We supply distribution boards to building sites and workshops, and need a rewirable cable plug to go with them: three phases, neutral and earth, 32 A at 400 V, watertight.
Electricians fit it to rubber cable, and site crews plug it in outdoors, often with wet hands.

1. Volume is 100,000 a year, supplied without cable.
2. It must fit the watertight IEC 60309-2 socket, 6 h position. Pins: four of 6 mm and an 8 mm earth, evenly spaced on a 30.3 mm circle. Shroud: 63.4 mm outside, at least 55.6 mm inside, with a 6 mm wide key at 6 o'clock, entering 45 mm up to the face seal.
3. The socket's locking ramps take a hand-turned ring with two opposite lugs, 78.4 mm apart, in a bore of about 88 mm.
4. Earth must connect at least 1 mm before the other pins. Dropped on its face from 1 m, the plug must not land on its pins.
5. It carries 32 A continuously, with terminals no more than 50 K above ambient. Keep 6 mm or more between live parts of different poles.
6. It takes stranded cores of 2.5 to 6 mm² and round cable of 11 to 22 mm.
7. Protection is IP67 when wired and plugged in.
8. It must withstand a 100 N pull on the cable without loading the terminals, 150 N pull on the body, 150 N sideways at 140 mm from the mouth, and 100 N push on any pin.
9. An electrician opens it with an ordinary screwdriver, pressing with no more than 30 N. Bare hands must not open it.
10. Limits: 175 mm long, 110 mm across, 330 g.
11. Insulation that holds or encloses live metal must be rated V-0.
12. We make wiring accessories. Our moulding presses run unattended, so nothing can be loaded into a mould by hand, and we have no gluing or welding line.

# The design

## What the socket and the site fix

I measure everything from the mouth of the shroud. The socket sets the shroud, key, pins and ring lugs. Apart from the locking ring, which reaches forward round the shroud, the rest must lie between the 45 mm entry depth and the 175 mm length limit.

The gasket's free face stands at 44.5 mm. Squeezing it by 0.5 mm brings it to the required 45 mm. The earth tip lies 1.24 mm inside the mouth and the other tips 2.37 mm, so the shroud lands first in a drop. With the phase and neutral tips 0.4 mm further forward, the earth would lead by only 0.8 mm where the domes reach full diameter, short of the 1 mm needed. As placed, it leads there by 0.8 + 0.4 = 1.2 mm.

The sideways load is the hard case for the housing joint. With lugs at 55.7 mm, 150 N × 84.3 mm = 12.6 N·m.

Behind the 3 mm contact wall come the terminals, to 79 mm, then 35 mm of wiring room, then the cable gland. The plug ends at 156.7 mm.

## Choices that shape the plug

| Choice | Taken | Alternative | Why it loses |
|---|---|---|---|
| Housing joint | Twist lock with latch and O-ring | Halves split lengthwise | The seal must run down both sides and meet the face and cable seals at corners |
| | | Screwed joint | 9 mm of thread at 3 mm pitch takes three turns and still needs a lock |
| Cable hold | One nut closes toothed fingers over a seal | Sealing gland plus two-screw saddle | A nut and two screws to tighten instead of one nut |
| Contact fixing | Pressed in from behind, with a snap barb | Moulded in | Five contacts loaded by hand per shot, which is ruled out |
| | | Plain press fit | Nylon creeps and the grip falls |
| Ring grip | Twelve low ribs, 99 mm across | Two wings | 10 mm wings on the 95.4 mm wall make 115 mm |

## Holding the contacts

Each contact is one piece of brass: pin, shank and a 10 mm terminal barrel. A 6 mm pin with its 3.5 mm bore carries 32 A / 18.7 mm² = 1.7 A/mm².

The barrel's shoulder takes the pull of unplugging. A barb 0.3 mm high snaps past a lip in the wall and takes the push. Its catch on a phase pin is drawn as 6.1 mm². I expect assembly to flatten the lip and leave about 0.11 mm, so π × 6.7 × 0.11 = 2.3 mm², and 100 N gives 43 N/mm². Moist PA6 yields at about 45 N/mm², and lower when warm, so the catch must be made deeper, then tested.

The core bore is 4.5 mm and sits 0.9 mm off centre. This leaves 3.65 mm of thread for the M4 screws; a centred bore would leave 2.75 mm. At 1.1 N·m a screw presses with about 1.1 / (0.2 × 0.004) = 1,375 N. Over half the thread cylinder, 23 mm², that is 60 N/mm² of shear.

All ten screws face outward. With the rear body off, their heads clear the end of the front housing. They run in channels that set each contact's angle during pressing.

## A face seal to be squeezed by hand

Turning the ring pulls the flange forward and presses the gasket on the socket's rim. The full annulus would be about 1,680 mm² of rubber. I put a rib on its back instead, 1.4 mm wide at its foot: 2π × 34.2 × 1.4 = 300 mm². The squeeze is 18 to 19%. The torque this asks of a wet hand is still to be measured.

The ring's lip, 2.2 mm thick, is trapped between flange and rear body. Friction on the socket's ramps holds the ring, so there is no return spring.

## Closing the housing round wired cores

Three lugs on the front housing enter the rear body, and an 18° twist carries them behind a hoop. They are unevenly placed, so the body fits one way only. Ramps on their leading ends draw the O-ring into its seat.

- **Body pull:** the flat lug faces bear on about 30 mm², so 150 N gives 5 N/mm².
- **Sideways load:** at worst one lug works against the far edge, 63 mm away. 12,600 / 63 = 200 N on 10 mm² gives 20 N/mm².

A sprung latch blocks the way back. Its leaf is 1.8 × 4.6 mm and bends 2.3 mm at 26 mm from its foot. With E of 5,000 to 9,000 N/mm², 3EIδ/L³ gives 4 to 8 N. The catch sits at least 0.4 mm below the collar's surface in a small window, so it takes a screwdriver.

## One gland for 11 to 22 mm

The nut advances up to 6 mm. Its 35° cone moves the collet's fingers inward by 6 × tan 35° = 4.2 mm, closing the teeth from 22.2 to about 14 mm. The seal's lip is 19.6 mm, so it meets the jacket before the teeth.

The teeth alone cannot reach an 11 mm cable. A rubber insert therefore lines the seal for 11 to 16 mm cable, and its collar packs out the teeth. It is left out for thicker cable.

Cable pull passes through collet, nut and thread into the body, so the cores carry none. Three ribs on the cone click into the collet's slots and keep the nut from working loose.

## Materials and making

| Piece | Material | Process | What it asks of the shape |
|---|---|---|---|
| Front housing | PA6 V0 | Injection moulding | Draft; O-ring seat formed in one core, free of split lines |
| Grip body | PA6 V0 | Injection moulding | Split through the fin; windows open toward the halves |
| Bayonet ring | PA6 | Injection moulding | Openings in the lip behind the lugs |
| Gland nut | PA6 | Injection moulding | Unscrewing sleeve for the thread |
| Collet | PA6 | Injection moulding | Slots open at the tips |
| Latch | PA6-GF30 | Injection moulding | Straight pull |
| Gasket, cable seal, insert | EPDM | Rubber moulding | Parting lines kept off the sealing lips and rib |
| Contacts (5) | Brass C260 | Cold heading and grooving, then drilling from both ends and tapping | Common barrel for both pin sizes |
| Screws (10) | Steel 23MnB4 | Cold heading, thread rolling, zinc plating | Small head, domed tip |

The only bought part is the 57 × 2.5 mm NBR O-ring. It stretches 3.5% onto its step and, as that thins the cord, is squeezed 17%.

## Order of assembly

1. Start two screws in each contact.
2. Press the contacts into the front housing from behind until they snap.
3. Stretch the gasket over the shroud, then slide the ring on from behind.
4. Press in the latch and fit the greased O-ring.
5. Push on the grip body and twist until the latch clicks.
6. Snap the insert into the cable seal, press the seal into the neck, add the collet and start the nut.

## Check against the brief

| Need | Verdict |
|---|---|
| 1. 100,000 a year | Not shown: moulding and cold heading suit it, but cavities and machine hours are to be worked out; assembled without cable |
| 2. Socket face | Met but for the shroud bore: 56.5 mm at the mouth but just 55.6 mm at the floor, with no room for tolerance; it must be drawn wider |
| 3. Ring and lugs | Met: 88 mm bore, 78.4 mm between lugs |
| 4. Earth first | Met as drawn: earth leads by 1.1 mm at the tips and by 1.2 mm where the domes reach full diameter, at the cost of 0.4 mm of contact length; the pins' length and seating errors must together stay within 0.1 mm; to be tested in a socket |
| 4. Drop | To be tested; all pins lie inside the shroud |
| 5. 50 K rise | To be tested on bored pins; estimated loss 1.6 W |
| 5. 6 mm between poles | Met: 7.8 mm between barrels |
| 6. Cores and cable | Met: screw tips can cross the whole 4.5 mm bore; entry is 23 mm, and the insert's 4.2 mm collar brings the teeth's 14 mm down to 5.6 mm |
| 7. IP67 | To be tested; face, housing and neck seals are squeezed 17 to 19% |
| 8. Cable pull, 100 N | To be tested; estimated hold 150 N |
| 8. Body pull and side load | 5 and 20 N/mm² at the lugs; to be tested |
| 8. Pin push, 100 N | Not shown: needs the deeper catch, then a test, as above |
| 9. Opening with a screwdriver | Met at the latch: 4 to 8 N by the working above; the press needed to drive the locking screw is still to be checked |
| 9. Closed to bare hands | Missed: a hard twist could break the latch; the locking screw described below is still to be drawn and tested |
| 10. Length and width | Met: 156.7 and 99 mm, against 175 and 110 mm |
| 10. Mass | Open: 327 g as drawn, which leaves 3 g for the locking screw and its two bosses; they must be drawn and weighed in |
| 11. V-0 | Front housing and grip body are PA6 V0; the grade's rating is to be confirmed at the terminals' 1.4 mm walls |
| 12. No mould loading, glue or welding | Met: pieces are made singly and joined by press, snap, twist or thread |

With solid pins the contacts alone would weigh about 130 g and the plug 350 g, 20 g over the limit. Coring the key and thinning the fin's web were not enough to recover the excess. The pins are therefore bored from the tip to 42 mm: 3.5 mm wide in the phases and neutral, and 6 mm in the earth, which carries no load current. That sheds 4 × 3.3 + 10 = 23 g and leaves 327 g. It costs deep drilling and about 0.14 W more heat in the three phase pins, which takes the estimated loss from 1.5 to 1.6 W, so the 50 K test must be run on bored pins.

The latch should bear about 8 N·m, an estimate; a harder twist could break it and lay live terminals bare. Before release, a locking screw from the collar into the front housing must take that twist, sized for the strongest hand on the fin; it costs a part, a driving step and a little mass. The twist of that hand must be measured first. Ahead of the O-ring, the front housing's thick band under the collar is only 2.6 mm long, so the screw also needs a boss on each housing, and a blind hole to keep water out. The model doesn't have this screw yet.

Other weak spots:

- The front housing's mould split crosses the flange under the gasket, so the soft rib must seal over that line. This stays open until the IP67 test, and the step allowed there must be set first.

- With the body off, the ring is loose, and it must be on before the cores are connected.
- Collet fingers run to the stop without a cable keep a slight set.
- The bored pins are open at the tip and can collect dirt, though not on the surface that the socket grips.



design.py (build123d, millimetres) builds the pieces and their assembly, and ends with product, the parts list, where each made piece names the folder of its shop programs. Its other words: bodies: what moves as one, the first standing still; joins: how the copies of a body hold; joints: a tree, each at 0 in the pose drawn; after: joints that move first; holds_by: the pair that keeps a setting, or hand, or load; flexible: thin and springy; stops: copies that meet at the end of a range; order: each copy with the way it comes from, and how far; show: about six seconds of the product at work; stands: false if it is held, hung or bolted down; comes_out: pulls right out; bends: pressed aside as the other moves; limbs: a latch, tab or flap that bends as part of its piece; yearly: how many are made in a year; spec: the ratings, loads, sizes and flows of such a product; turn: leaves its place by turning; tools: tool points with their payload.

FILE: design.py
from functools import cache
from math import cos, hypot, radians, sin, tan

from build123d import *


# The pieces lie along z, which counts rearward from the mouth of the shroud; y is up. _R is a radius, _Z a place along the plug.
DRAFT, PLAY, WALL = 0.6, 0.2, 2.5
FAR = 40  # outside the collar

# Plug face: IEC 60309-2, 32 A, 3P+N+E, 6 h
SHROUD_R, SHROUD_BORE_R, FLOOR_Z = 31.7, 27.8, 45
PIN_CIRCLE_R, POLES, EARTH_ANGLE = 15.15, 5, 270
PHASE_D, EARTH_D, KEY_W = 6, 8, 6
PHASE_HOLLOW_D, EARTH_HOLLOW_D, HOLLOW_END_Z = 3.5, 6, 42

GASKET_T, GASKET_SQUEEZE, PHASE_TIP_Z, EARTH_TIP_Z = 2.5, 0.2, 2, 0.4  # tips as headed, before they are bored
GASKET_Z = FLOOR_Z - GASKET_T * GASKET_SQUEEZE

KEY_R, KEY_WEB, KEY_POCKET = 37.4, 2.4, 5.7
WAIST_R, BAND_Z, ROOT_BAND_Z = 30.8, 9.3, 39
FLANGE_R, LOBE_R, LOBE_TIP_R = 38.5, 7.5, 43
FLANGE_T, FLANGE_CONE, GASKET_RIB_R, GASKET_RIB_W, GASKET_RIB_H = 2.5, 2, 34.2, 1.4, 0.7
FLANGE_Z = GASKET_Z + GASKET_T

# Terminals
FLOOR_T, RIB_T, TOWER_R, TOWER_W, TOWER_Z, TOWER_REACH, TIE_Z = 3, 1.5, 7, 10.4, 79, 26.6, 58
SHANK_STEP, PRESS, BARB_H, BARB_CONE_L, BARB_Z, BARB_GROOVE_W = 0.8, 0.08, 0.3, 1.2, 47.4, 2.2
BARREL_D, BARREL_Z, BARREL_END_Z = 10, 60, 78
CORE_D, CORE_X, CORE_DEPTH, FUNNEL = 4.5, -0.9, 14.5, 0.5
SCREW_D, SCREW_PITCH, SCREW_L, HEAD_D, HEAD_H, SLOT_W, SLOT_DEPTH = 4, 0.7, 9, 6, 2.2, 1, 1.1
SCREW_ZS, SCREW_TRAVEL = (67, 74), 4.3
SCREW_TIP_X, SCREW_BLANK_D, DOME_Z = CORE_X + CORE_D / 2, SCREW_D - 0.65 * SCREW_PITCH, 0.85 - SCREW_L

# Twist lock between the housings
SPIGOT_R, SPIGOT_BORE_R, SPIGOT_Z, SPIGOT_END_Z, END_PLAY = 33.3, 27.4, 58.1, 63.7, 0.3
ORING_BORE, ORING_CORD, ORING_SQUEEZE, STEP_R, STEP_Z, ORING_Z = 57, 2.5, 0.18, 29.5, 60, 61.3
LUG_R, LUG_Z, LUG_T, RAMP_L, RAMP_H, HOOP_R, TWIST, DRAW_BACK = 35.2, 55.7, 2.3, 3, 1, 39, 18, 50
LUG_SPANS = [(0, FAR, -8.6, 0.6), (-9, 0, 0, FAR), (-FAR, 0, -24.5, -17.3)]  # x and y ranges; uneven, so the halves fit one way only
ORING_SEAT_R = STEP_R + ORING_CORD * (1 - ORING_SQUEEZE)

# Latch on the far side
LATCH_Z, LATCH_W, LATCH_T, LATCH_FLOOR_R, LATCH_SWING, POCKET_WALL = 55.1, 4.6, 1.8, 28.4, 6.4, 2.2
CATCH_R, CATCH_Y, CATCH_L, CATCH_Z, CATCH_PLAY = 35.8, 13, 6, 53.8, 0.4
FOOT_X, FOOT_Y, FOOT_T = -21.5, -13, 2.4

# Bayonet ring
RING_R, RING_WALL_R, RING_BORE_R, RING_Z, RIM_T = 49.5, 47.7, 44, 32.8, 2
GRIPS, GRIP_W, GRIP_END_Z, GRIP_FLANK, GRIP_OFFSET, RING_TURN = 12, 3.2, 49.1, 25, -8, 51
RING_LUG_R, RING_LUG_T, RING_LUG_ANGLE, RING_STEP_ANGLE = 39.2, 3, 38, 7
LIP_R, LIP_T, JOURNAL_YS = 35.5, 2.2, (-24, -12, 0, 12, 24)
LIP_Z = FLANGE_Z + FLANGE_T + 0.1

# Grip body
COLLAR_Z, SHOULDER_Z = LIP_Z + LIP_T + PLAY, SPIGOT_END_Z + END_PLAY
COLLAR_R, BEAD_R, BEAD_Z, BEAD_W = 36.2, 37.3, 61, 1.8
BODY_R, BODY_Z, CONE_Z, CONE_ANGLE, NECK_R = 31, 68.5, 78.5, 40, 20.3
RIDGE_W, RIDGE_BLEND, CREASE, ROOT = 17, 19, 3, 2
GUARD_R, GUARD_Z, GUARD_T, GUARD_SLOPE = 25.5, 100.7, 2.5, 38
FIN_R, FIN_BOW, FIN_TIP_W, FIN_FOOT_W, FIN_T, FIN_ROOT = 43.3, 25, 6.5, 11, 2.3, 0.5
TOP_WINDOW_Y, SIDE_WINDOW_Y = 31.5, -20
FAR_WINDOW_Y = -6

# Cable gland
THREAD_D, THREAD_PITCH, THREAD_Z, NECK_END_Z = 44, 2, 119.5, 138.5
NUT_R, NUT_Z, NUT_COLLAR_Z, NUT_END_Z, NUT_TURN = 26.5, 117.7, 126.8, 156.7, 18
NUT_BARREL_R, NUT_CROWN_R, NUT_EDGE, NUT_FLATS = 25.8, 22.2, 5.5, 48
FLUTES, FLUTE_R, FLUTE_ANGLE, BAR_W, BAR_R, BAR_END_Z = 6, 24, 124, 2.8, 24.9, 138.5

# Inside the gland
NUT_THREAD_Z, NUT_TRAVEL, ENTRY_R, NUT_CONE_R, NUT_CONE_ANGLE = 125, 6, 11.5, 16.4, 35
DETENTS, DETENT_H, DETENT_RAMP, DETENT_BACK = 3, 0.35, 1, 0.5
WEB_Z, SEAT_Z, COLLET_Z, NECK_BORE_R = 114, 120, 122, 18
SKIRT_R, SKIRT_T, SKIRT_L, SKIRT_SQUEEZE = 13.9, 3, 3, 0.5
CABLE_R, SEAL_R, SEAL_LIP_R, INSERT_LIP_R, INSERT_BORE_R = 11, 14.4, 9.8, 6.8, 9
FINGERS, FINGER_L, FINGER_T, FINGER_GAP, TOOTH_T, COLLET_BASE_T, COLLET_KEY_W, COLLET_KEY_H = 12, 21, 1.5, 3.2, 1.8, 3, 3, 1
NUT_FLOOR_Z, NUT_SLOPE = NUT_END_Z - WALL, tan(radians(NUT_CONE_ANGLE))
FINGER_R, FINGER_NOSE = SEAL_R + FINGER_T, 1
FINGER_TIP_Z = NUT_FLOOR_Z - (FINGER_R - 0.4 - ENTRY_R) / NUT_SLOPE
TOOTH_Z = FINGER_TIP_Z - TOOTH_T
SEAL_END_Z, INSERT_END_Z = TOOTH_Z - 0.5, FINGER_TIP_Z + 0.5


def lean(length):
    """What a drafted wall gives over its length."""
    return length * tan(radians(DRAFT))


def polar(r, angle):
    return r * cos(radians(angle)), r * sin(radians(angle))


def far_side(r, y):
    return -((r**2 - y**2) ** 0.5), y


def outline(points, plane=Plane.XZ):
    """A closed outline; a third number rounds its corner."""
    with BuildSketch() as sketch:
        with BuildLine():
            Polyline([p[:2] for p in points], close=True)
        make_face()
        for u, v, radius in (p for p in points if len(p) == 3):
            fillet(sketch.vertices().sort_by_distance((u, v, 0))[0], radius)
    return plane * sketch.face()


def band(inner, outer, spans):
    """The parts of a ring that lie within ranges of x and y."""
    with BuildSketch() as sketch:
        for x0, x1, y0, y1 in spans:
            with Locations((x0, y0)):
                Rectangle(x1 - x0, y1 - y0, align=Align.MIN)
        Circle(outer, mode=Mode.INTERSECT)
        Circle(inner, mode=Mode.SUBTRACT)
    return sketch.sketch


def sector(inner, outer, angle):
    with BuildSketch() as sketch:
        Polygon((0, 0), polar(2 * outer, -angle / 2), polar(2 * outer, angle / 2), align=None)
        Circle(outer, mode=Mode.INTERSECT)
        Circle(inner, mode=Mode.SUBTRACT)
    return sketch.sketch


def flange_outline():
    """Round, with a lobe that covers the keyway of the socket."""
    with BuildSketch() as sketch:
        Circle(FLANGE_R)
        with Locations((0, LOBE_R - LOBE_TIP_R)):
            Circle(LOBE_R)
    return sketch.sketch


def key_outline(grow=0):
    with BuildSketch() as sketch:
        with Locations((0, KEY_W - KEY_R)):
            SlotOverall(2 * (KEY_W + grow), KEY_W + 2 * grow, rotation=90)
        Circle(WAIST_R - 1, mode=Mode.SUBTRACT)
    return sketch.sketch


POLE_PLACES = [Rot(Z=EARTH_ANGLE + k * 360 / POLES) * Pos(PIN_CIRCLE_R, 0) for k in range(POLES)]


def flange_disc():
    """Both faces of the flange are drafted."""
    thin, back = (LOBE_TIP_R + 1 - WAIST_R) * tan(radians(FLANGE_CONE)), FLANGE_Z + FLANGE_T
    section = outline([(WAIST_R, FLANGE_Z), (LOBE_TIP_R + 1, FLANGE_Z + thin), (LOBE_TIP_R + 1, back - thin), (WAIST_R, back)])
    return revolve(section, Axis.Z, mode=Mode.PRIVATE)


def tower(pin_d):
    # The wall round one terminal; the heads of its screws run in a channel, which sets the pin's angle as it is pressed in
    back = FLOOR_Z + FLOOR_T
    with BuildPart() as part:
        with BuildSketch(Plane.XY.offset(back)):
            Rectangle(TOWER_REACH, TOWER_W, align=(Align.MIN, Align.CENTER))
            with Locations((-PIN_CIRCLE_R, 0)):
                Circle(TOWER_REACH, mode=Mode.INTERSECT)
            Circle(TOWER_R)
        extrude(amount=TOWER_Z - back, taper=DRAFT)
        with BuildSketch(Plane.XY.offset(back)):
            Rectangle(SPIGOT_BORE_R + 1 - PIN_CIRCLE_R, TOWER_W, align=(Align.MIN, Align.CENTER))
        extrude(amount=TIE_Z - back, taper=DRAFT)
        with BuildSketch(Plane.XY.offset(TOWER_Z)):
            Circle(BARREL_D / 2 + 0.1 + lean(TOWER_Z - BARREL_Z))
            Rectangle(PIN_CIRCLE_R, HEAD_D + 2 * (PLAY + lean(TOWER_Z - BARREL_Z)), align=(Align.MIN, Align.CENTER))
        extrude(amount=BARREL_Z - TOWER_Z, taper=DRAFT, mode=Mode.SUBTRACT)
        with BuildSketch(Plane.XY.offset(BARREL_Z)):
            with Locations((pin_d / 2 + FLOOR_T, 0)):
                Rectangle(PIN_CIRCLE_R, HEAD_D + 2 * PLAY, align=(Align.MIN, Align.CENTER))
        extrude(amount=back - BARREL_Z, taper=DRAFT, mode=Mode.SUBTRACT)
    return part.part


def pin_bore(pin_d):
    # From the front: room for the barb, the lip that snaps in behind it, and the press seat of the shank
    shank, end = (pin_d + SHANK_STEP) / 2, BARB_Z + BARB_GROOVE_W
    seat, lip = shank - PRESS / 2, shank - BARB_H
    return outline([
        (0, FLOOR_Z), (shank + 0.1, FLOOR_Z), (shank + 0.05, BARB_Z + 0.05), (lip, BARB_Z + 0.05), (lip, end - 0.8), (seat, end - 0.1),
        (seat, BARREL_Z - 0.5), (shank + 0.15, BARREL_Z), (0, BARREL_Z),
    ])


def lugs():
    # The leading end of each is a ramp, so the twist draws the O-ring into its seat
    with BuildPart() as part:
        for span in LUG_SPANS:
            front = extrude(Pos(Z=LUG_Z) * band(SPIGOT_R - 1, LUG_R, [span]), LUG_T).faces().sort_by(Axis.Z)[0]
            leading = max(front.edges().filter_by(GeomType.LINE), key=lambda e: front.center().cross(e.center()).Z)
            chamfer(leading, RAMP_L, RAMP_H, reference=front)
    return part.part


@cache
def make_front_housing():
    back, step = FLOOR_Z + FLOOR_T, SHROUD_R - WAIST_R
    with BuildPart() as part:
        revolve(outline([
            (SHROUD_BORE_R + lean(FLOOR_Z), 0, 0.3), (SHROUD_R, 0, 0.4), (SHROUD_R, BAND_Z), (WAIST_R, BAND_Z + step),
            (WAIST_R, ROOT_BAND_Z - step / 2), (SHROUD_R, ROOT_BAND_Z), (SHROUD_R, GASKET_Z - step / 2), (WAIST_R, GASKET_Z),
            # Spigot; the O-ring sits on a step at its end, which no split line crosses
            (WAIST_R, LUG_Z - 0.6), (SPIGOT_R, LUG_Z - PLAY), (SPIGOT_R, SPIGOT_Z), (ORING_SEAT_R + 0.45, SPIGOT_Z + 0.3), (ORING_SEAT_R - 0.15, STEP_Z),
            (STEP_R, STEP_Z), (STEP_R, SPIGOT_END_Z, 0.4), (SPIGOT_BORE_R + lean(SPIGOT_END_Z - back), SPIGOT_END_Z), (SPIGOT_BORE_R, back, 0.6), (0, back), (0, FLOOR_Z), (SHROUD_BORE_R, FLOOR_Z, 0.6),
        ]), Axis.Z)
        # Flange, and behind it the ribs that carry the ring and guide the collar
        with BuildPart():
            extrude(Pos(Z=FLANGE_Z) * flange_outline(), FLANGE_T)
            add(flange_disc(), mode=Mode.INTERSECT)
        ribs = [(-FAR, FAR, y - RIB_T / 2, y + RIB_T / 2) for y in JOURNAL_YS] + [(-RIB_T / 2, RIB_T / 2, -FAR, FAR)]
        for r, end in [(LIP_R - PLAY, LIP_Z + LIP_T), (SPIGOT_R - 0.1, LUG_Z)]:
            extrude(Pos(Z=end) * band(WAIST_R - 0.5, r, ribs), LIP_Z - 1 - end)
        add(lugs())
        # Key, and a stub in line with it that keeps the gasket from turning
        extrude(key_outline(), BAND_Z)
        with BuildSketch(Plane.YZ.offset(KEY_WEB / 2)):
            with Locations((-SHROUD_R - 0.1, BAND_Z / 2)):
                Rectangle(KEY_W, KEY_POCKET, align=(Align.MAX, Align.CENTER))
        pocket = extrude(amount=KEY_W, taper=-DRAFT, mode=Mode.SUBTRACT)
        mirror(pocket, Plane.YZ, mode=Mode.SUBTRACT)
        extrude(Pos(Z=FLANGE_Z + 1) * key_outline(), -GASKET_T)
        # Terminal towers, tied to the spigot and by a ring rib to each other
        with BuildSketch(Plane.XY.offset(back)):
            Circle(PIN_CIRCLE_R + RIB_T / 2)
            Circle(PIN_CIRCLE_R - RIB_T / 2, mode=Mode.SUBTRACT)
            with Locations(*POLE_PLACES):
                Circle(TOWER_R - 1, mode=Mode.SUBTRACT)
        extrude(amount=TIE_Z - back, taper=DRAFT)
        for place, pin_d in zip(POLE_PLACES, [EARTH_D] + [PHASE_D] * (POLES - 1)):
            add(place * tower(pin_d))
            revolve(place * pin_bore(pin_d), Axis(place.position, (0, 0, 1)), mode=Mode.SUBTRACT)
        # Blind pocket for the latch, with a deep slot for its foot, walled off from the terminals
        low, high = FOOT_Y - FOOT_T, CATCH_Y + CATCH_PLAY
        with BuildSketch(Plane.XY.offset(back)):
            add(band(LATCH_FLOOR_R - POCKET_WALL - 0.3, LATCH_FLOOR_R, [(-FAR, 0, FOOT_Y, high + POCKET_WALL)]))
            add(band(PIN_CIRCLE_R, LATCH_FLOOR_R, [(-FAR, FOOT_X + POCKET_WALL, low - POCKET_WALL, FOOT_Y + RIB_T)]))
        extrude(amount=LATCH_Z + LATCH_W / 2 + POCKET_WALL - back, taper=DRAFT)
        with BuildPart(mode=Mode.SUBTRACT):
            with BuildSketch(Plane.YZ.offset(FOOT_X)):
                with Locations((low + FOOT_T / 2, LATCH_Z)):
                    Rectangle(high - low - FOOT_T / 2, LATCH_W + PLAY, align=(Align.MIN, Align.CENTER))
            extrude(amount=-SPIGOT_R, taper=-DRAFT)
            Cylinder(LATCH_FLOOR_R, 2 * SPIGOT_END_Z, mode=Mode.SUBTRACT)
        # The slot, and in front of it a second that cores out its boss
        for z, width in [(LATCH_Z, LATCH_W - PRESS), (LIP_Z + RIB_T / 2 + PLAY, RIB_T)]:
            with Locations((FOOT_X, FOOT_Y - FOOT_T / 2, z)):
                Box(SPIGOT_R, FOOT_T - PRESS, width, align=(Align.MAX, Align.CENTER, Align.CENTER), mode=Mode.SUBTRACT)
    return part.part


def pin_section(d, tip_z):
    # Domed tip, contact, shank and terminal barrel; the shank's knurl stands about 0.15 proud and is drawn plain
    shank, barrel, rim = (d + SHANK_STEP) / 2, BARREL_D / 2, (d / 2, tip_z + d / 5)
    with BuildSketch(Plane.XZ) as sketch:
        with BuildLine():
            TangentArc((0, tip_z), rim, tangent=(1, 0))
            Polyline(rim, (d / 2, FLOOR_Z), (shank, FLOOR_Z + BARB_CONE_L), (shank, BARREL_Z), (barrel, BARREL_Z), (barrel, BARREL_END_Z - 0.3), (barrel - 0.3, BARREL_END_Z), (0, BARREL_END_Z), (0, tip_z))
        make_face()
        fillet(sketch.vertices().sort_by_distance((*rim, 0))[0], 1)
    return sketch.face().moved(Plane.XZ.location)


def pin(d, tip_z, hollow_d):
    with BuildPart() as part:
        revolve(pin_section(d, tip_z), Axis.Z)
        # Bored from the tip to save weight; the bore ends ahead of the contact wall
        hollow = hollow_d / 2
        revolve(outline([(0, 0), (hollow, 0), (hollow, HOLLOW_END_Z), (0, HOLLOW_END_Z + hollow / tan(radians(59)))]), Axis.Z, mode=Mode.SUBTRACT)
        # A groove makes a barb of the shank's nose, which takes the push of plugging in; the barrel's shoulder takes the pull
        with BuildSketch(Plane.XY.offset(BARB_Z)):
            Circle(BARREL_D / 2)
            Circle((d + SHANK_STEP) / 2 - BARB_H, mode=Mode.SUBTRACT)
        extrude(amount=BARB_GROOVE_W, mode=Mode.SUBTRACT)
        # Core bore with a funnel, off centre so that the tapped holes have a diameter's length of thread
        r, bottom = CORE_D / 2, BARREL_END_Z - CORE_DEPTH
        bore = outline([(0, bottom - r / tan(radians(59))), (r, bottom), (r, BARREL_END_Z - FUNNEL), (r + FUNNEL, BARREL_END_Z), (0, BARREL_END_Z)])
        revolve(Pos(X=CORE_X) * bore, Axis((CORE_X, 0, 0), (0, 0, 1)), mode=Mode.SUBTRACT)
        with BuildSketch(Plane.YZ.offset(CORE_X)):
            with Locations([(0, z) for z in SCREW_ZS]):
                Circle(SCREW_D / 2)
        extrude(amount=BARREL_D, mode=Mode.SUBTRACT)
    return part.part


def make_phase_pin():
    return pin(PHASE_D, PHASE_TIP_Z, PHASE_HOLLOW_D)


def make_earth_pin():
    return pin(EARTH_D, EARTH_TIP_Z, EARTH_HOLLOW_D)


def screw_section():
    # Before the thread is rolled; the tip is domed to the core bore, so it spares the strands and closes on 2.5 mm2
    r, head = SCREW_BLANK_D / 2, HEAD_D / 2
    with BuildSketch(Plane.XZ) as sketch:
        with BuildLine():
            TangentArc((0, -SCREW_L), (r, DOME_Z), tangent=(1, 0))
            Polyline((r, DOME_Z), (r, 0), (head, 0), (head, HEAD_H), (0, HEAD_H), (0, -SCREW_L))
        make_face()
        for corner, radius in [((r, 0), 0.2), ((head, 0), 0.2), ((head, HEAD_H), 0.5)]:
            fillet(sketch.vertices().sort_by_distance((*corner, 0))[0], radius)
    return sketch.face().moved(Plane.XZ.location)


def make_terminal_screw():
    # M4 with a small slotted head; its thread is long enough for the tip to cross the whole core bore
    r = SCREW_D / 2
    with BuildPart() as part:
        revolve(screw_section(), Axis.Z)
        revolve(outline([(0, DOME_Z), (SCREW_BLANK_D / 2, DOME_Z), (r, DOME_Z + 0.2), (r, -SCREW_PITCH), (0, -SCREW_PITCH)]), Axis.Z)
        with Locations((0, 0, HEAD_H)):
            Box(HEAD_D + 1, SLOT_W, 2 * SLOT_DEPTH, mode=Mode.SUBTRACT)
    return part.part


def make_face_gasket():
    # 40 Shore A; the rim of the socket squeezes it as the ring is turned
    sheet = GASKET_T - GASKET_RIB_H
    with BuildPart() as part:
        with BuildSketch(Plane.XY.offset(GASKET_Z)):
            add(flange_outline())
            Circle(WAIST_R, mode=Mode.SUBTRACT)
            add(key_outline(PLAY), mode=Mode.SUBTRACT)
        extrude(amount=sheet)
        # A narrow rib on its back follows the rim, round the keyway too, so that a hand's turn gives the full squeeze
        with BuildSketch(Plane.XY.offset(GASKET_Z + sheet)):
            for grow, mode in [(GASKET_RIB_W / 2, Mode.ADD), (-GASKET_RIB_W / 2, Mode.SUBTRACT)]:
                with BuildSketch(mode=mode):
                    Circle(GASKET_RIB_R + grow)
                    add(key_outline(GASKET_RIB_R - SHROUD_R + grow))
        extrude(amount=GASKET_RIB_H + 0.4, taper=15)
        add(flange_disc(), mode=Mode.SUBTRACT)
    return part.part


def lug_cores():
    # The openings through the lip of the ring, in line with its lugs
    with BuildPart() as part:
        with BuildSketch(Plane.XY.offset(RING_Z + RING_LUG_T * 2 / 3)):
            with PolarLocations(0, 2):
                add(sector(RING_LUG_R - 0.1, RING_BORE_R + 1, RING_LUG_ANGLE + 0.4))
        extrude(amount=COLLAR_Z - RING_Z, taper=-DRAFT)
    return part.part


@cache
def make_bayonet_ring():
    # Two opposite lugs run on the ramps of a watertight IEC 60309-2 socket
    rim, back, rise = RING_Z + RIM_T, LIP_Z + LIP_T, RING_R - RING_WALL_R
    with BuildPart() as part:
        revolve(outline([
            (RING_BORE_R, RING_Z), (RING_R, RING_Z, 0.4), (RING_R - lean(RIM_T), rim), (RING_WALL_R, rim + rise), (RING_WALL_R - lean(back - rim), back, 2),
            (LIP_R, back), (LIP_R, LIP_Z), (RING_BORE_R - lean(LIP_Z - RING_Z), LIP_Z),
        ]), Axis.Z)
        # Grip ribs
        with BuildPart(mode=Mode.PRIVATE) as rib:
            with BuildSketch(Plane.YZ.offset(RING_WALL_R - 1)):
                half, slant = GRIP_W / 2 + (rise + 1) * tan(radians(GRIP_FLANK)), lean(GRIP_END_Z - rim + 1) / 2
                Polygon((-half - slant, rim - 1), (half + slant, rim - 1), (half - slant, GRIP_END_Z), (slant - half, GRIP_END_Z), align=None)
            extrude(amount=rise + 1, taper=GRIP_FLANK)
            revolve(outline([(0, RING_Z), (RING_R - 0.05, RING_Z), (RING_R - 0.05 - lean(back - RING_Z), back), (0, back)]), Axis.Z, mode=Mode.INTERSECT)
        with PolarLocations(0, GRIPS, GRIP_OFFSET):
            add(rib.part)
        # Lugs, with a lead-in at each end and a step in front
        add(lug_cores(), mode=Mode.SUBTRACT)
        with BuildPart(mode=Mode.PRIVATE) as lug:
            extrude(Pos(Z=RING_Z) * sector(RING_LUG_R, RING_BORE_R + 1.5, RING_LUG_ANGLE), RING_LUG_T)
            chamfer(lug.edges().filter_by(GeomType.LINE).group_by(Axis.Z)[-1], RING_LUG_T / 3)
            extrude(Rot(Z=-RING_LUG_ANGLE / 2) * Pos(Z=RING_Z) * sector(RING_LUG_R - 1, RING_BORE_R, 2 * RING_STEP_ANGLE), RING_LUG_T / 3, mode=Mode.SUBTRACT)
        with PolarLocations(0, 2):
            add(lug.part)
    return part.part


def grip_form(inset, start, end):
    """Barrel, cone and neck, with a ridge on top that blends into the cone; inset gives the room inside."""
    slope, taper = tan(radians(CONE_ANGLE)), lean(end - start) if inset else 0
    apex = CONE_Z + BODY_R / slope - inset / sin(radians(CONE_ANGLE))
    half = RIDGE_W / 2 - inset
    with BuildPart() as part:
        revolve(outline([(0, 20), ((apex - 20) * slope, 20), (0, apex)]), Axis.Z)
        extrude(outline([(-half - lean(80), 20), (half + lean(80), 20), (half - lean(40), 140), (lean(40) - half, 140)], Plane.XZ.offset(-6)), 100, dir=(0, 1, 0))
        fillet(part.edges().filter_by(GeomType.HYPERBOLA).sort_by(SortBy.LENGTH)[-2:], RIDGE_BLEND + inset)
        revolve(outline([(0, start), (NECK_R - inset + taper, start), (NECK_R - inset, end), (0, end)]), Axis.Z)
        revolve(outline([(0, start), (BODY_R - inset, start), (BODY_R - inset - taper, end), (0, end)]), Axis.Z, mode=Mode.INTERSECT)
        for r, blend in [] if inset else [(BODY_R, CREASE), (NECK_R, ROOT)]:
            creases = part.edges().filter_by(lambda e: all(abs(hypot(*tuple(e @ t)[:2]) - r) < 0.01 for t in (0.2, 0.8)))
            fillet(creases.filter_by(GeomType.LINE, reverse=True).filter_by_position(Axis.Z, start + 1, end - 1), blend)
    return part.part


def guard():
    """One side of the finger guard round the neck, drawn up into the fin."""
    back, tip, edge = GUARD_Z + GUARD_T, FIN_TIP_W / 2, GUARD_R + 1
    side = polar(GUARD_R, GUARD_SLOPE)
    knee = side[1] + (side[0] - tip - 0.5) / tan(radians(GUARD_SLOPE))
    with BuildPart() as part:
        with BuildSketch(Plane.XY.offset(GUARD_Z)):
            Circle(GUARD_R)
            add(outline([(0, 0), side, (tip + 0.5, knee, 10), (tip - 0.8, FIN_R - 1), (0, FIN_R - 1)], Plane.XY))
        extrude(amount=GUARD_T)
        extrude(outline([(0, GUARD_Z), (edge, GUARD_Z + lean(edge)), (edge, back - lean(edge)), (0, back)]), FIN_R, both=True, mode=Mode.INTERSECT)
        fillet(part.edges().filter_by(lambda e: abs(e.tangent_at().Z) < 0.1 and e.center().X > tip - 0.8), 0.6)
    return part.part


def fin():
    """One side of the fin: a bowed rim that narrows to its tip, on a thin web."""
    back, tip = GUARD_Z + GUARD_T, FIN_TIP_W / 2
    centre = (FIN_R - FIN_BOW, back - 1)
    with BuildPart() as part:
        with BuildSketch(Plane.YZ):
            with Locations(centre):
                Circle(FIN_BOW)
            split(bisect_by=Plane.YZ.offset(BODY_R - 2))
        extrude(amount=FIN_FOOT_W, taper=2)
        plan = outline([(0, back - FIN_BOW), (FIN_FOOT_W / 2, back - FIN_BOW), (tip, back - lean(tip)), (0, back)])
        extrude(plan, FIN_R + 1, dir=(0, 1, 0), mode=Mode.INTERSECT)
        fillet(part.edges().filter_by(lambda e: e.center().X > tip - 0.1 and e.center().Y > BODY_R), 0.7)
        with BuildSketch(Plane.YZ.offset(FIN_T / 2)):
            with Locations(centre):
                Circle(FIN_BOW - FIN_T)
            split(bisect_by=Plane.XZ.offset(0.1 - GUARD_Z))
        extrude(amount=FIN_FOOT_W, taper=-2, mode=Mode.SUBTRACT)
    return part.part


def collet_keys(grow=0):
    # Keep the collet from turning with the nut
    half = COLLET_KEY_W / 2 + grow
    return band(NECK_BORE_R - 0.8, NECK_BORE_R + COLLET_KEY_H + grow, [(-half, half, -FAR, FAR), (-FAR, FAR, -half, half)])


def collar_bore():
    # Takes the spigot: a bore with entry grooves for lugs and catch, and the O-ring's seat with a long lead-in
    bore, seat = SPIGOT_R + PLAY, ORING_SEAT_R
    with BuildPart() as part:
        revolve(outline([
            (0, COLLAR_Z), (bore + 0.5, COLLAR_Z), (bore + lean(SPIGOT_Z - COLLAR_Z), COLLAR_Z + 0.5), (bore, SPIGOT_Z + 0.4), (seat + 0.7, SPIGOT_Z + 0.6, 0.5),
            (seat, ORING_Z - 0.5), (seat, SHOULDER_Z - 1), (seat - 1, SHOULDER_Z), (0, SHOULDER_Z),
        ]), Axis.Z)
        catch = [(-FAR, 0, CATCH_Y - CATCH_L - 1, CATCH_Y + 1.5)]
        for r, spans, end, taper in [(LUG_R, LUG_SPANS, LUG_Z + 0.1, DRAFT), (CATCH_R, catch, SPIGOT_Z - PLAY, 12)]:
            entry = band(WAIST_R, r + 0.3, [(x0 - 0.3, x1 + 0.3, y0 - 0.3, y1 + 0.3) for x0, x1, y0, y1 in spans])
            extrude(Rot(Z=-TWIST) * Pos(Z=COLLAR_Z) * entry, end - COLLAR_Z, taper=taper)
    return part.part


def window(start, way, low, high, front=LUG_Z):
    """A drafted opening through the collar from x = start outward, between two heights."""
    with BuildPart() as part:
        with BuildSketch(Plane.YZ.offset(start)):
            with Locations((low, front)):
                Rectangle(high - low, LUG_Z + LUG_T + END_PLAY - front, align=Align.MIN)
        extrude(amount=way * FAR - start, taper=-DRAFT)
    return part.part


def top_window():
    return window(LUG_SPANS[1][0], 1, TOP_WINDOW_Y, FAR)


@cache
def make_grip_body():
    thread, neck_bore, groove, floor = THREAD_D / 2, NECK_R - WALL, SKIRT_R + SKIRT_T - SKIRT_SQUEEZE, WEB_Z + WALL
    with BuildPart() as part:
        add(grip_form(0, BODY_Z, GUARD_Z + 1))
        # Collar; the hoop at its rim takes the pull of the lugs and traps the ring
        revolve(outline([
            (0, COLLAR_Z), (HOOP_R, COLLAR_Z), (HOOP_R, LUG_Z - 0.4, 0.4), (COLLAR_R, LUG_Z + 0.3), (COLLAR_R, BEAD_Z - 0.3), (BEAD_R, BEAD_Z, 0.5), (BEAD_R, BEAD_Z + BEAD_W - 0.3, 0.6),
            (BODY_R, BEAD_Z + BEAD_W + 2.7, 4), (BODY_R, BODY_Z), (0, BODY_Z),
        ]), Axis.Z)
        revolve(outline([(0, GUARD_Z + 1), (NECK_R, GUARD_Z + 1), (NECK_R, THREAD_Z - 1), (thread, THREAD_Z), (thread, NECK_END_Z - 1), (thread - 1, NECK_END_Z), (0, NECK_END_Z)]), Axis.Z)
        bare = part.part
        with BuildPart() as crest:
            add([guard(), fin()])
            mirror(about=Plane.YZ)
        fillet(new_edges(bare, crest.part, combined=part.part), FIN_ROOT)
        # Wiring space, the groove that squeezes the skirt of the cable seal, and the shoulder for the collet
        add(collar_bore(), mode=Mode.SUBTRACT)
        add(grip_form(WALL, SHOULDER_Z, GUARD_Z), mode=Mode.SUBTRACT)
        revolve(outline([
            (0, GUARD_Z), (neck_bore, GUARD_Z), (neck_bore - 0.3, WEB_Z, 1), (ENTRY_R + lean(SEAT_Z - WEB_Z), WEB_Z, 0.6), (ENTRY_R, SEAT_Z),
            (SKIRT_R, SEAT_Z, 0.4), (SKIRT_R + lean(SEAT_Z - floor), floor), (groove - lean(SEAT_Z - floor), floor), (groove, SEAT_Z), (SKIRT_R + SKIRT_T + 0.1, COLLET_Z),
            (NECK_BORE_R, COLLET_Z), (NECK_BORE_R + lean(NECK_END_Z - COLLET_Z), NECK_END_Z), (0, NECK_END_Z),
        ]), Axis.Z, mode=Mode.SUBTRACT)
        extrude(Pos(Z=COLLET_Z) * collet_keys(PLAY), NECK_END_Z - COLLET_Z + 1, taper=-DRAFT, mode=Mode.SUBTRACT)
        # Windows for the lugs, each of which stops at its window's end
        near, _, far = LUG_SPANS
        add([top_window(), window(WAIST_R - 5, 1, SIDE_WINDOW_Y, near[3])], mode=Mode.SUBTRACT)
        # Windows for the third lug and the latch
        add([window(10 - WAIST_R, -1, far[2], FAR_WINDOW_Y), window(-WAIST_R, -1, CATCH_Y - CATCH_L - CATCH_PLAY, CATCH_Y + CATCH_PLAY, CATCH_Z - PLAY)], mode=Mode.SUBTRACT)
    return part.part


def make_latch():
    # A curved leaf whose foot stands deep in a slot; a twist to open presses its square tip along the leaf and deeper into the window
    outer, heel = SPIGOT_R - 0.1, CATCH_Y - CATCH_L
    with BuildPart() as part:
        with BuildSketch(Plane.XY.offset(LATCH_Z)) as leaf:
            add(band(outer - LATCH_T, outer, [(-FAR, 0, FOOT_Y, CATCH_Y)]))
            add(band(PIN_CIRCLE_R, outer, [(-FAR, FOOT_X, FOOT_Y - FOOT_T, FOOT_Y)]))
            fillet(leaf.vertices().sort_by_distance((*far_side(outer - LATCH_T, FOOT_Y), 0))[0], 0.8)
        extrude(amount=LATCH_W / 2, both=True)
        catch = [far_side(outer - 0.3, heel), far_side(outer - 0.3, CATCH_Y), far_side(CATCH_R, CATCH_Y), far_side(CATCH_R, CATCH_Y - CATCH_L / 4)]
        extrude(outline(catch, Plane.XY.offset(CATCH_Z)), LATCH_Z + LATCH_W / 2 - CATCH_Z, dir=(0, 0, 1))
    return part.part


SEAL_BORE = [
    (CABLE_R + 2, SEAT_Z), (CABLE_R + 0.5, SEAT_Z + 2), (CABLE_R + 0.2, SEAL_END_Z - 4.5),
    (SEAL_LIP_R, SEAL_END_Z - 2), (SEAL_LIP_R, SEAL_END_Z - 0.6), (SEAL_LIP_R + 0.6, SEAL_END_Z),
]


def make_cable_seal():
    # 50 Shore A, for cable of 16 to 22 mm. Its lip meets the jacket before the teeth do; its skirt is squeezed in the neck's groove, however the nut stands
    skirt, tip = SKIRT_R + SKIRT_T, SEAT_Z - SKIRT_L
    with BuildPart() as part:
        revolve(outline([
            *SEAL_BORE, (SEAL_R, SEAL_END_Z, 0.5), (SEAL_R + lean(TOOTH_Z - COLLET_Z), COLLET_Z), (skirt - 0.7, COLLET_Z),
            (skirt - 0.7, SEAT_Z), (skirt, SEAT_Z - 0.8), (skirt, SEAT_Z - 1.8), (skirt - 1, tip), (SKIRT_R + 0.4, tip), (SKIRT_R, tip + 1), (SKIRT_R, SEAT_Z),
        ]), Axis.Z)
    return part.part


def make_seal_insert():
    # 50 Shore A, for cable of 11 to 16 mm, and left out for thicker cable. It snaps into the cable seal, and its collar packs out the teeth
    with BuildPart() as part:
        revolve(outline([
            *SEAL_BORE, (CABLE_R, SEAL_END_Z + 0.6), (CABLE_R, INSERT_END_Z, 0.5), (INSERT_LIP_R + 1, INSERT_END_Z), (INSERT_LIP_R, INSERT_END_Z - 1),
            (INSERT_LIP_R, SEAL_END_Z - 2), (INSERT_BORE_R - 0.3, SEAL_END_Z - 5.5), (INSERT_BORE_R, SEAT_Z + 1.5), (INSERT_BORE_R + 1, SEAT_Z),
        ]), Axis.Z)
    return part.part


def collet_bore():
    return revolve(outline([(0, COLLET_Z), (SEAL_R + lean(TOOTH_Z - COLLET_Z), COLLET_Z), (SEAL_R, TOOTH_Z), (0, TOOTH_Z)]), Axis.Z, mode=Mode.PRIVATE)


@cache
def make_collet():
    # A keyed ring with toothed fingers, which the nut closes from 22 to 14 mm, and through the insert to well under 11 mm
    base, root, bite = COLLET_Z + COLLET_BASE_T, FINGER_TIP_Z - FINGER_L, CABLE_R + 0.1
    # Their noses find the mouth of the nut's cone even when the thickest cable spreads them
    nose, edge = FINGER_TIP_Z + FINGER_NOSE / NUT_SLOPE, TOOTH_Z + 0.6
    with BuildPart() as part:
        revolve(outline([
            (bite, COLLET_Z), (NECK_BORE_R - PLAY, COLLET_Z), (NECK_BORE_R - PLAY, base), (FINGER_R + lean(FINGER_TIP_Z - base), base, 0.5),
            (FINGER_R, FINGER_TIP_Z - 0.4 / NUT_SLOPE), (FINGER_R - 0.4 - FINGER_NOSE, nose), (bite + nose - edge, nose), (bite, edge),
        ]), Axis.Z)
        add(collet_bore(), mode=Mode.SUBTRACT)
        extrude(Pos(Z=COLLET_Z) * collet_keys(), COLLET_BASE_T)
        slot = extrude(outline([(-0.7, root, 0.6), (0.7, root, 0.6), (FINGER_GAP / 2, nose), (-FINGER_GAP / 2, nose)]), NECK_BORE_R, mode=Mode.PRIVATE)
        with PolarLocations(0, FINGERS):
            add(slot, mode=Mode.SUBTRACT)
    return part.part


@cache
def make_gland_nut():
    thread, stop, flat = THREAD_D / 2, NECK_END_Z + NUT_TRAVEL, NUT_FLATS / 2
    cone_z = NUT_FLOOR_Z - (NUT_CONE_R - ENTRY_R) / NUT_SLOPE
    length = NUT_END_Z - NUT_COLLAR_Z
    with BuildPart() as part:
        with BuildSketch(Plane.XZ) as dome:
            with BuildLine():
                Polyline((NUT_CROWN_R, NUT_END_Z), (0, NUT_END_Z), (0, NUT_COLLAR_Z), (NUT_BARREL_R, NUT_COLLAR_Z))
                TangentArc((NUT_BARREL_R, NUT_COLLAR_Z), (NUT_CROWN_R, NUT_END_Z), tangent=(-lean(1), 1))
            make_face()
            fillet(dome.vertices().sort_by_distance((NUT_CROWN_R, NUT_END_Z, 0))[0], NUT_EDGE)
        revolve(axis=Axis.Z)
        # Six flats, and between them flutes with a bar in each
        with BuildSketch(Plane.XY.offset(NUT_COLLAR_Z)):
            RegularPolygon(flat + lean(length) / 2, FLUTES, major_radius=False)
        extrude(amount=length, taper=DRAFT, mode=Mode.INTERSECT)
        with BuildPart(mode=Mode.PRIVATE) as flute:
            mouth = polar(6, FLUTE_ANGLE / 2)
            vee = outline([(FLUTE_R, 0), (FLUTE_R + mouth[0], -mouth[1]), (FLUTE_R + mouth[0], mouth[1])], Plane.XY.offset(NUT_COLLAR_Z))
            extrude(vee, length, dir=(-lean(1.5), 0, 1))
            with BuildSketch(Plane((BAR_R, 0, NUT_COLLAR_Z), x_dir=(0, 1, 0), z_dir=(1, 0, lean(1.5)))):
                SlotOverall(2 * (BAR_END_Z - NUT_COLLAR_Z), BAR_W, rotation=90)
            extrude(amount=-WALL, taper=-10, mode=Mode.SUBTRACT)
        with PolarLocations(0, FLUTES):
            add(flute.part, mode=Mode.SUBTRACT)
        revolve(outline([(0, NUT_Z), (NUT_R, NUT_Z, 0.4), (NUT_R - lean(NUT_COLLAR_Z - NUT_Z), NUT_COLLAR_Z, 0.5), (0, NUT_COLLAR_Z)]), Axis.Z)
        # Thread, stop shoulder, closing cone and cable entry
        revolve(outline([
            (0, NUT_Z), (NUT_R - 1.6, NUT_Z), (NUT_R - 1.8, NUT_THREAD_Z - 2), (thread, NUT_THREAD_Z), (thread, stop), (thread - 1.4, stop), (thread - 2, NUT_FLOOR_Z - 0.8, 0.9),
            (NUT_CONE_R + 1, NUT_FLOOR_Z - 0.8, 0.9), (NUT_CONE_R + 0.8, cone_z), (NUT_CONE_R, cone_z), (ENTRY_R, NUT_FLOOR_Z), (ENTRY_R + 0.1, NUT_FLOOR_Z + 0.8, 1), (ENTRY_R + 3, NUT_END_Z), (0, NUT_END_Z),
        ]), Axis.Z, mode=Mode.SUBTRACT)
        # Ribs on the cone click into the slots of the keyed collet; their steeper backs keep the nut from working loose
        detent = outline([(ENTRY_R - DETENT_H, 0), (ENTRY_R + DETENT_H, -2 * DETENT_RAMP), (ENTRY_R + DETENT_H, 2 * DETENT_BACK)], Plane.XY.offset(NUT_FLOOR_Z))
        detent = extrude(detent, hypot(NUT_CONE_R - ENTRY_R, NUT_FLOOR_Z - cone_z), dir=Vector(NUT_SLOPE, 0, -1).normalized(), mode=Mode.PRIVATE)
        with PolarLocations(0, DETENTS, -NUT_TURN):
            add(detent)
    return part.part


def make_body_seal():
    # O-ring between the housings, 50 Shore A and greased, held on the spigot by its stretch of 3.5%
    with BuildPart() as part:
        Torus(STEP_R + ORING_CORD / 2, ORING_CORD / 2)
    return part.part


PLUG = Plane((0, 0, RING_R), x_dir=(0, -1, 0), z_dir=(-1, 0, 0)).location
SCREW_PLACES = [PLUG * pole * Pos(SCREW_TIP_X + SCREW_L, 0, z) * Rot(Y=90) for pole in POLE_PLACES for z in SCREW_ZS]

if __name__ == "__main__":
    phase_pin, screw = make_phase_pin(), make_terminal_screw()
    assembly = Compound(children=[
        PLUG * make_front_housing(),  # Front housing-1
        PLUG * POLE_PLACES[0] * make_earth_pin(),  # Earth pin-1
        *[PLUG * place * phase_pin for place in POLE_PLACES[1:]],  # Phase pin
        *[place * screw for place in SCREW_PLACES],  # Terminal screw
        PLUG * make_face_gasket(),  # Face gasket-1
        PLUG * Rot(Z=RING_TURN) * make_bayonet_ring(),  # Bayonet ring-1
        PLUG * make_latch(),  # Latch-1
        PLUG * Pos(Z=ORING_Z) * make_body_seal(),  # Body seal-1
        PLUG * make_grip_body(),  # Grip body-1
        PLUG * make_seal_insert(),  # Seal insert-1
        PLUG * make_cable_seal(),  # Cable seal-1
        PLUG * make_collet(),  # Collet-1
        PLUG * Rot(Z=NUT_TURN) * make_gland_nut(),  # Gland nut-1
    ])

GREEN, CENTRE, FORWARD, REARWARD = "#4d533c plastic", [0, 0, RING_R], [1, 0, 0], [-1, 0, 0]
NECK_THREAD = {"male": True, "d": THREAD_D, "pitch": THREAD_PITCH, "from": [0, 0, THREAD_Z], "to": [0, 0, NECK_END_Z]}
NUT_THREAD = {"male": False, "d": THREAD_D, "pitch": THREAD_PITCH, "from": [0, 0, NUT_THREAD_Z], "to": [0, 0, NECK_END_Z + NUT_TRAVEL]}
PIN_THREADS = [{"male": False, "d": SCREW_D, "pitch": SCREW_PITCH, "from": [BARREL_D / 2, 0, z], "to": [SCREW_TIP_X - 0.8, 0, z]} for z in SCREW_ZS]
SCREW_THREAD = {"male": True, "d": SCREW_D, "pitch": SCREW_PITCH, "from": [0, 0, -SCREW_PITCH], "to": [0, 0, DOME_Z]}
PINS = ["Earth pin-1"] + [f"Phase pin-{k}" for k in range(1, POLES)]
SCREWS = [(f"screw {k}", f"Terminal screw-{k}", place.position, place.z_axis.direction) for k, place in enumerate(SCREW_PLACES, 1)]
NUT_TIGHT, SCREW_TIGHT = NUT_TRAVEL / THREAD_PITCH * 360, round(SCREW_TRAVEL / SCREW_PITCH * 360)
NUT_OFF, SCREW_OFF = (NUT_THREAD_Z - NECK_END_Z) / THREAD_PITCH * 360, round((SCREW_TIP_X - BARREL_D / 2) / SCREW_PITCH * 360)
UNLOCKED = {"latch": LATCH_SWING, "housing.turn": TWIST}

product = {
    "name": "Watertight CEE plug, 32 A, five-pole",
    "yearly": 100000,
    "pieces": {
        "Front housing": {"folder": "front_housing", "material": "PA6 V0", "finish": GREEN},
        "Earth pin": {"folder": "earth_pin", "material": "brass C260", "finish": "brass", "threads": PIN_THREADS},
        "Phase pin": {"folder": "phase_pin", "material": "brass C260", "finish": "brass", "threads": PIN_THREADS},
        "Terminal screw": {"folder": "terminal_screw", "material": "bolt steel 23MnB4", "finish": "zinc steel", "threads": [SCREW_THREAD]},
        "Face gasket": {"folder": "face_gasket", "material": "rubber EPDM", "finish": "#707074 rubber"},
        "Bayonet ring": {"folder": "bayonet_ring", "material": "PA6", "finish": GREEN},
        "Latch": {"folder": "latch", "material": "PA6-GF30", "finish": "black plastic"},
        "Body seal": {"bought": f"ORING {ORING_BORE}x{ORING_CORD}", "material": "rubber NBR"},
        "Grip body": {"folder": "grip_body", "material": "PA6 V0", "finish": GREEN, "threads": [NECK_THREAD]},
        "Cable seal": {"folder": "cable_seal", "material": "rubber EPDM", "finish": "black rubber"},
        "Seal insert": {"folder": "seal_insert", "material": "rubber EPDM", "finish": "black rubber"},
        "Collet": {"folder": "collet", "material": "PA6", "finish": "black plastic", "flexible": True},
        "Gland nut": {"folder": "gland_nut", "material": "PA6", "finish": GREEN, "threads": [NUT_THREAD]},
    },
    "bodies": {
        "front": ["Front housing-1"],
        "ring": ["Bayonet ring-1"],
        "grip": ["Grip body-1", "Seal insert-1", "Cable seal-1", "Collet-1"],
        "nut": ["Gland nut-1"],
        **{name: [copy] for name, copy, _, _ in SCREWS},
    },
    "joins": [[pin_copy, "Front housing-1", how] for pin_copy in PINS for how in ("press", "snap")] + [[copy, "Front housing-1", "press"] for copy in ("Latch-1", "Body seal-1")],
    "limbs": [{"name": "latch", "of": "Latch-1", "box": [[-FAR, FOOT_Y + 0.2, LATCH_Z - LATCH_W], [0, CATCH_Y + 1, LATCH_Z + LATCH_W]],
               "at": (PLUG * Pos(*far_side(SPIGOT_R - LATCH_T / 2, FOOT_Y), LATCH_Z)).position, "axis": FORWARD, "range": [0, LATCH_SWING]}],
    "joints": [
        # The ring spins freely until its lugs ride up the ramps of a socket, where friction holds it
        {"name": "bayonet", "type": "hinge", "on": "front", "moves": "ring", "at": [-LIP_Z, 0, RING_R], "axis": FORWARD, "holds_by": "hand"},
        # The turn needs only the latch pressed in; the slide needs the full turn, and then the body comes right off
        {"name": "housing", "type": "turn-slide", "on": "front", "moves": "grip", "at": [-LUG_Z, 0, RING_R], "axis": REARWARD, "range": {"turn": [0, TWIST], "slide": [0, DRAW_BACK]},
         "after": UNLOCKED, "comes_out": True, "holds_by": ["Latch-1", "Grip body-1"]},
        # Nut and screws are drawn slack, as sold; on a cable they come tight before the end of their range
        {"name": "gland", "type": "screw", "on": "grip", "moves": "nut", "at": [-NUT_THREAD_Z, 0, RING_R], "axis": FORWARD, "pitch": THREAD_PITCH, "range": [NUT_OFF, NUT_TIGHT],
         "comes_out": True, "holds_by": ["Collet-1", "Gland nut-1"]},
        *[{"name": name, "type": "screw", "on": "front", "moves": name, "at": at, "axis": -out, "pitch": SCREW_PITCH, "range": [SCREW_OFF, SCREW_TIGHT],
           "after": {**UNLOCKED, "housing.slide": DRAW_BACK}, "comes_out": True} for name, _, at, out in SCREWS],
    ],
    "stops": [{"joint": "housing.turn", "at": 0, "between": ["Grip body-1", "Front housing-1"]}, {"joint": "gland", "at": NUT_TIGHT, "between": ["Gland nut-1", "Grip body-1"]}],
    "bends": [["Collet-1", "Gland nut-1"]],
    "order": [
        *[{"group": f"pole {k}", "steps": [{"put": [pin_copy]}, *[{"put": [copy], "from": out, "travel": 10} for _, copy, _, out in SCREWS[2 * k:2 * k + 2]]]} for k, pin_copy in enumerate(PINS)],
        {"put": ["Front housing-1"]},
        *[{"put": [f"@pole {k}"], "from": REARWARD, "travel": 85} for k in range(POLES)],
        {"put": ["Face gasket-1"], "from": FORWARD, "travel": 55},
        {"put": ["Bayonet ring-1"], "from": REARWARD, "travel": 50},
        {"put": ["Latch-1"], "from": [0, 1, 0], "travel": 20},
        {"put": ["Body seal-1"], "from": REARWARD, "travel": 25},
        {"put": ["Grip body-1"], "turn": {"at": CENTRE, "axis": REARWARD, "angle": TWIST}, "from": REARWARD, "travel": 35},
        # The insert is nested in the cable seal first, and the two go in as one
        {"put": ["Seal insert-1"], "from": REARWARD, "travel": 25},
        {"put": ["Cable seal-1"], "from": REARWARD, "travel": 35},
        {"put": ["Collet-1"], "from": REARWARD, "travel": 35},
        {"put": ["Gland nut-1"], "from": REARWARD, "travel": 40},
    ],
    "show": [
        {"move": {"latch": LATCH_SWING}, "seconds": 0.3},
        {"move": {"housing.turn": TWIST}, "seconds": 0.5},
        {"move": {"housing.slide": DRAW_BACK}, "seconds": 0.8},
        {"move": {name: SCREW_TIGHT for name, *_ in SCREWS}, "seconds": 1},
        {"move": {"housing.slide": 0}, "seconds": 0.8},
        {"move": {"housing.turn": 0}, "seconds": 0.5},
        {"move": {"latch": 0}, "seconds": 0.2},
        {"move": {"gland": NUT_TIGHT}, "seconds": 1.2},
        {"move": {"bayonet": -90}, "seconds": 1},
    ],
    "stands": False,
    "spec": {
        "mates": [["Front housing-1", "CEE 32 5 plug"], ["Bayonet ring-1", "bayonet of a watertight IEC 60309-2 socket"]],
        "swap": {"pull": REARWARD, "grip": "Grip body-1", "release": "bayonet", "live": True, "tools": False},
        # Fault current behind the supply's fuse; IP only when plugged in and wired
        "volts": 400, "amps": 32, "hz": 50, "ka": 10, "watts_lost": 1.6, "ip": 67, "grams": 327,
        "loads": [
            {"on": "Grip body-1", "newtons": 150, "way": REARWARD, "at": [-GUARD_Z, 0, RING_R]},  # unplugging
            {"on": "Gland nut-1", "newtons": 150, "way": [0, 0, -1], "at": [-NECK_END_Z, 0, RING_R + NUT_BARREL_R]},  # a hand leaning on it
            {"on": "Gland nut-1", "newtons": 100, "way": REARWARD, "at": [-NUT_FLOOR_Z, 0, RING_R]},  # pull on the cable
            *[{"on": copy, "newtons": 100, "way": REARWARD} for copy in PINS[:2]],  # a pin stubs on its sleeve
            {"joint": "gland", "newton_metres": 5},  # only once the nut is tight
            {"joint": "screw 1", "newton_metres": 1.1},
        ],
    },
}
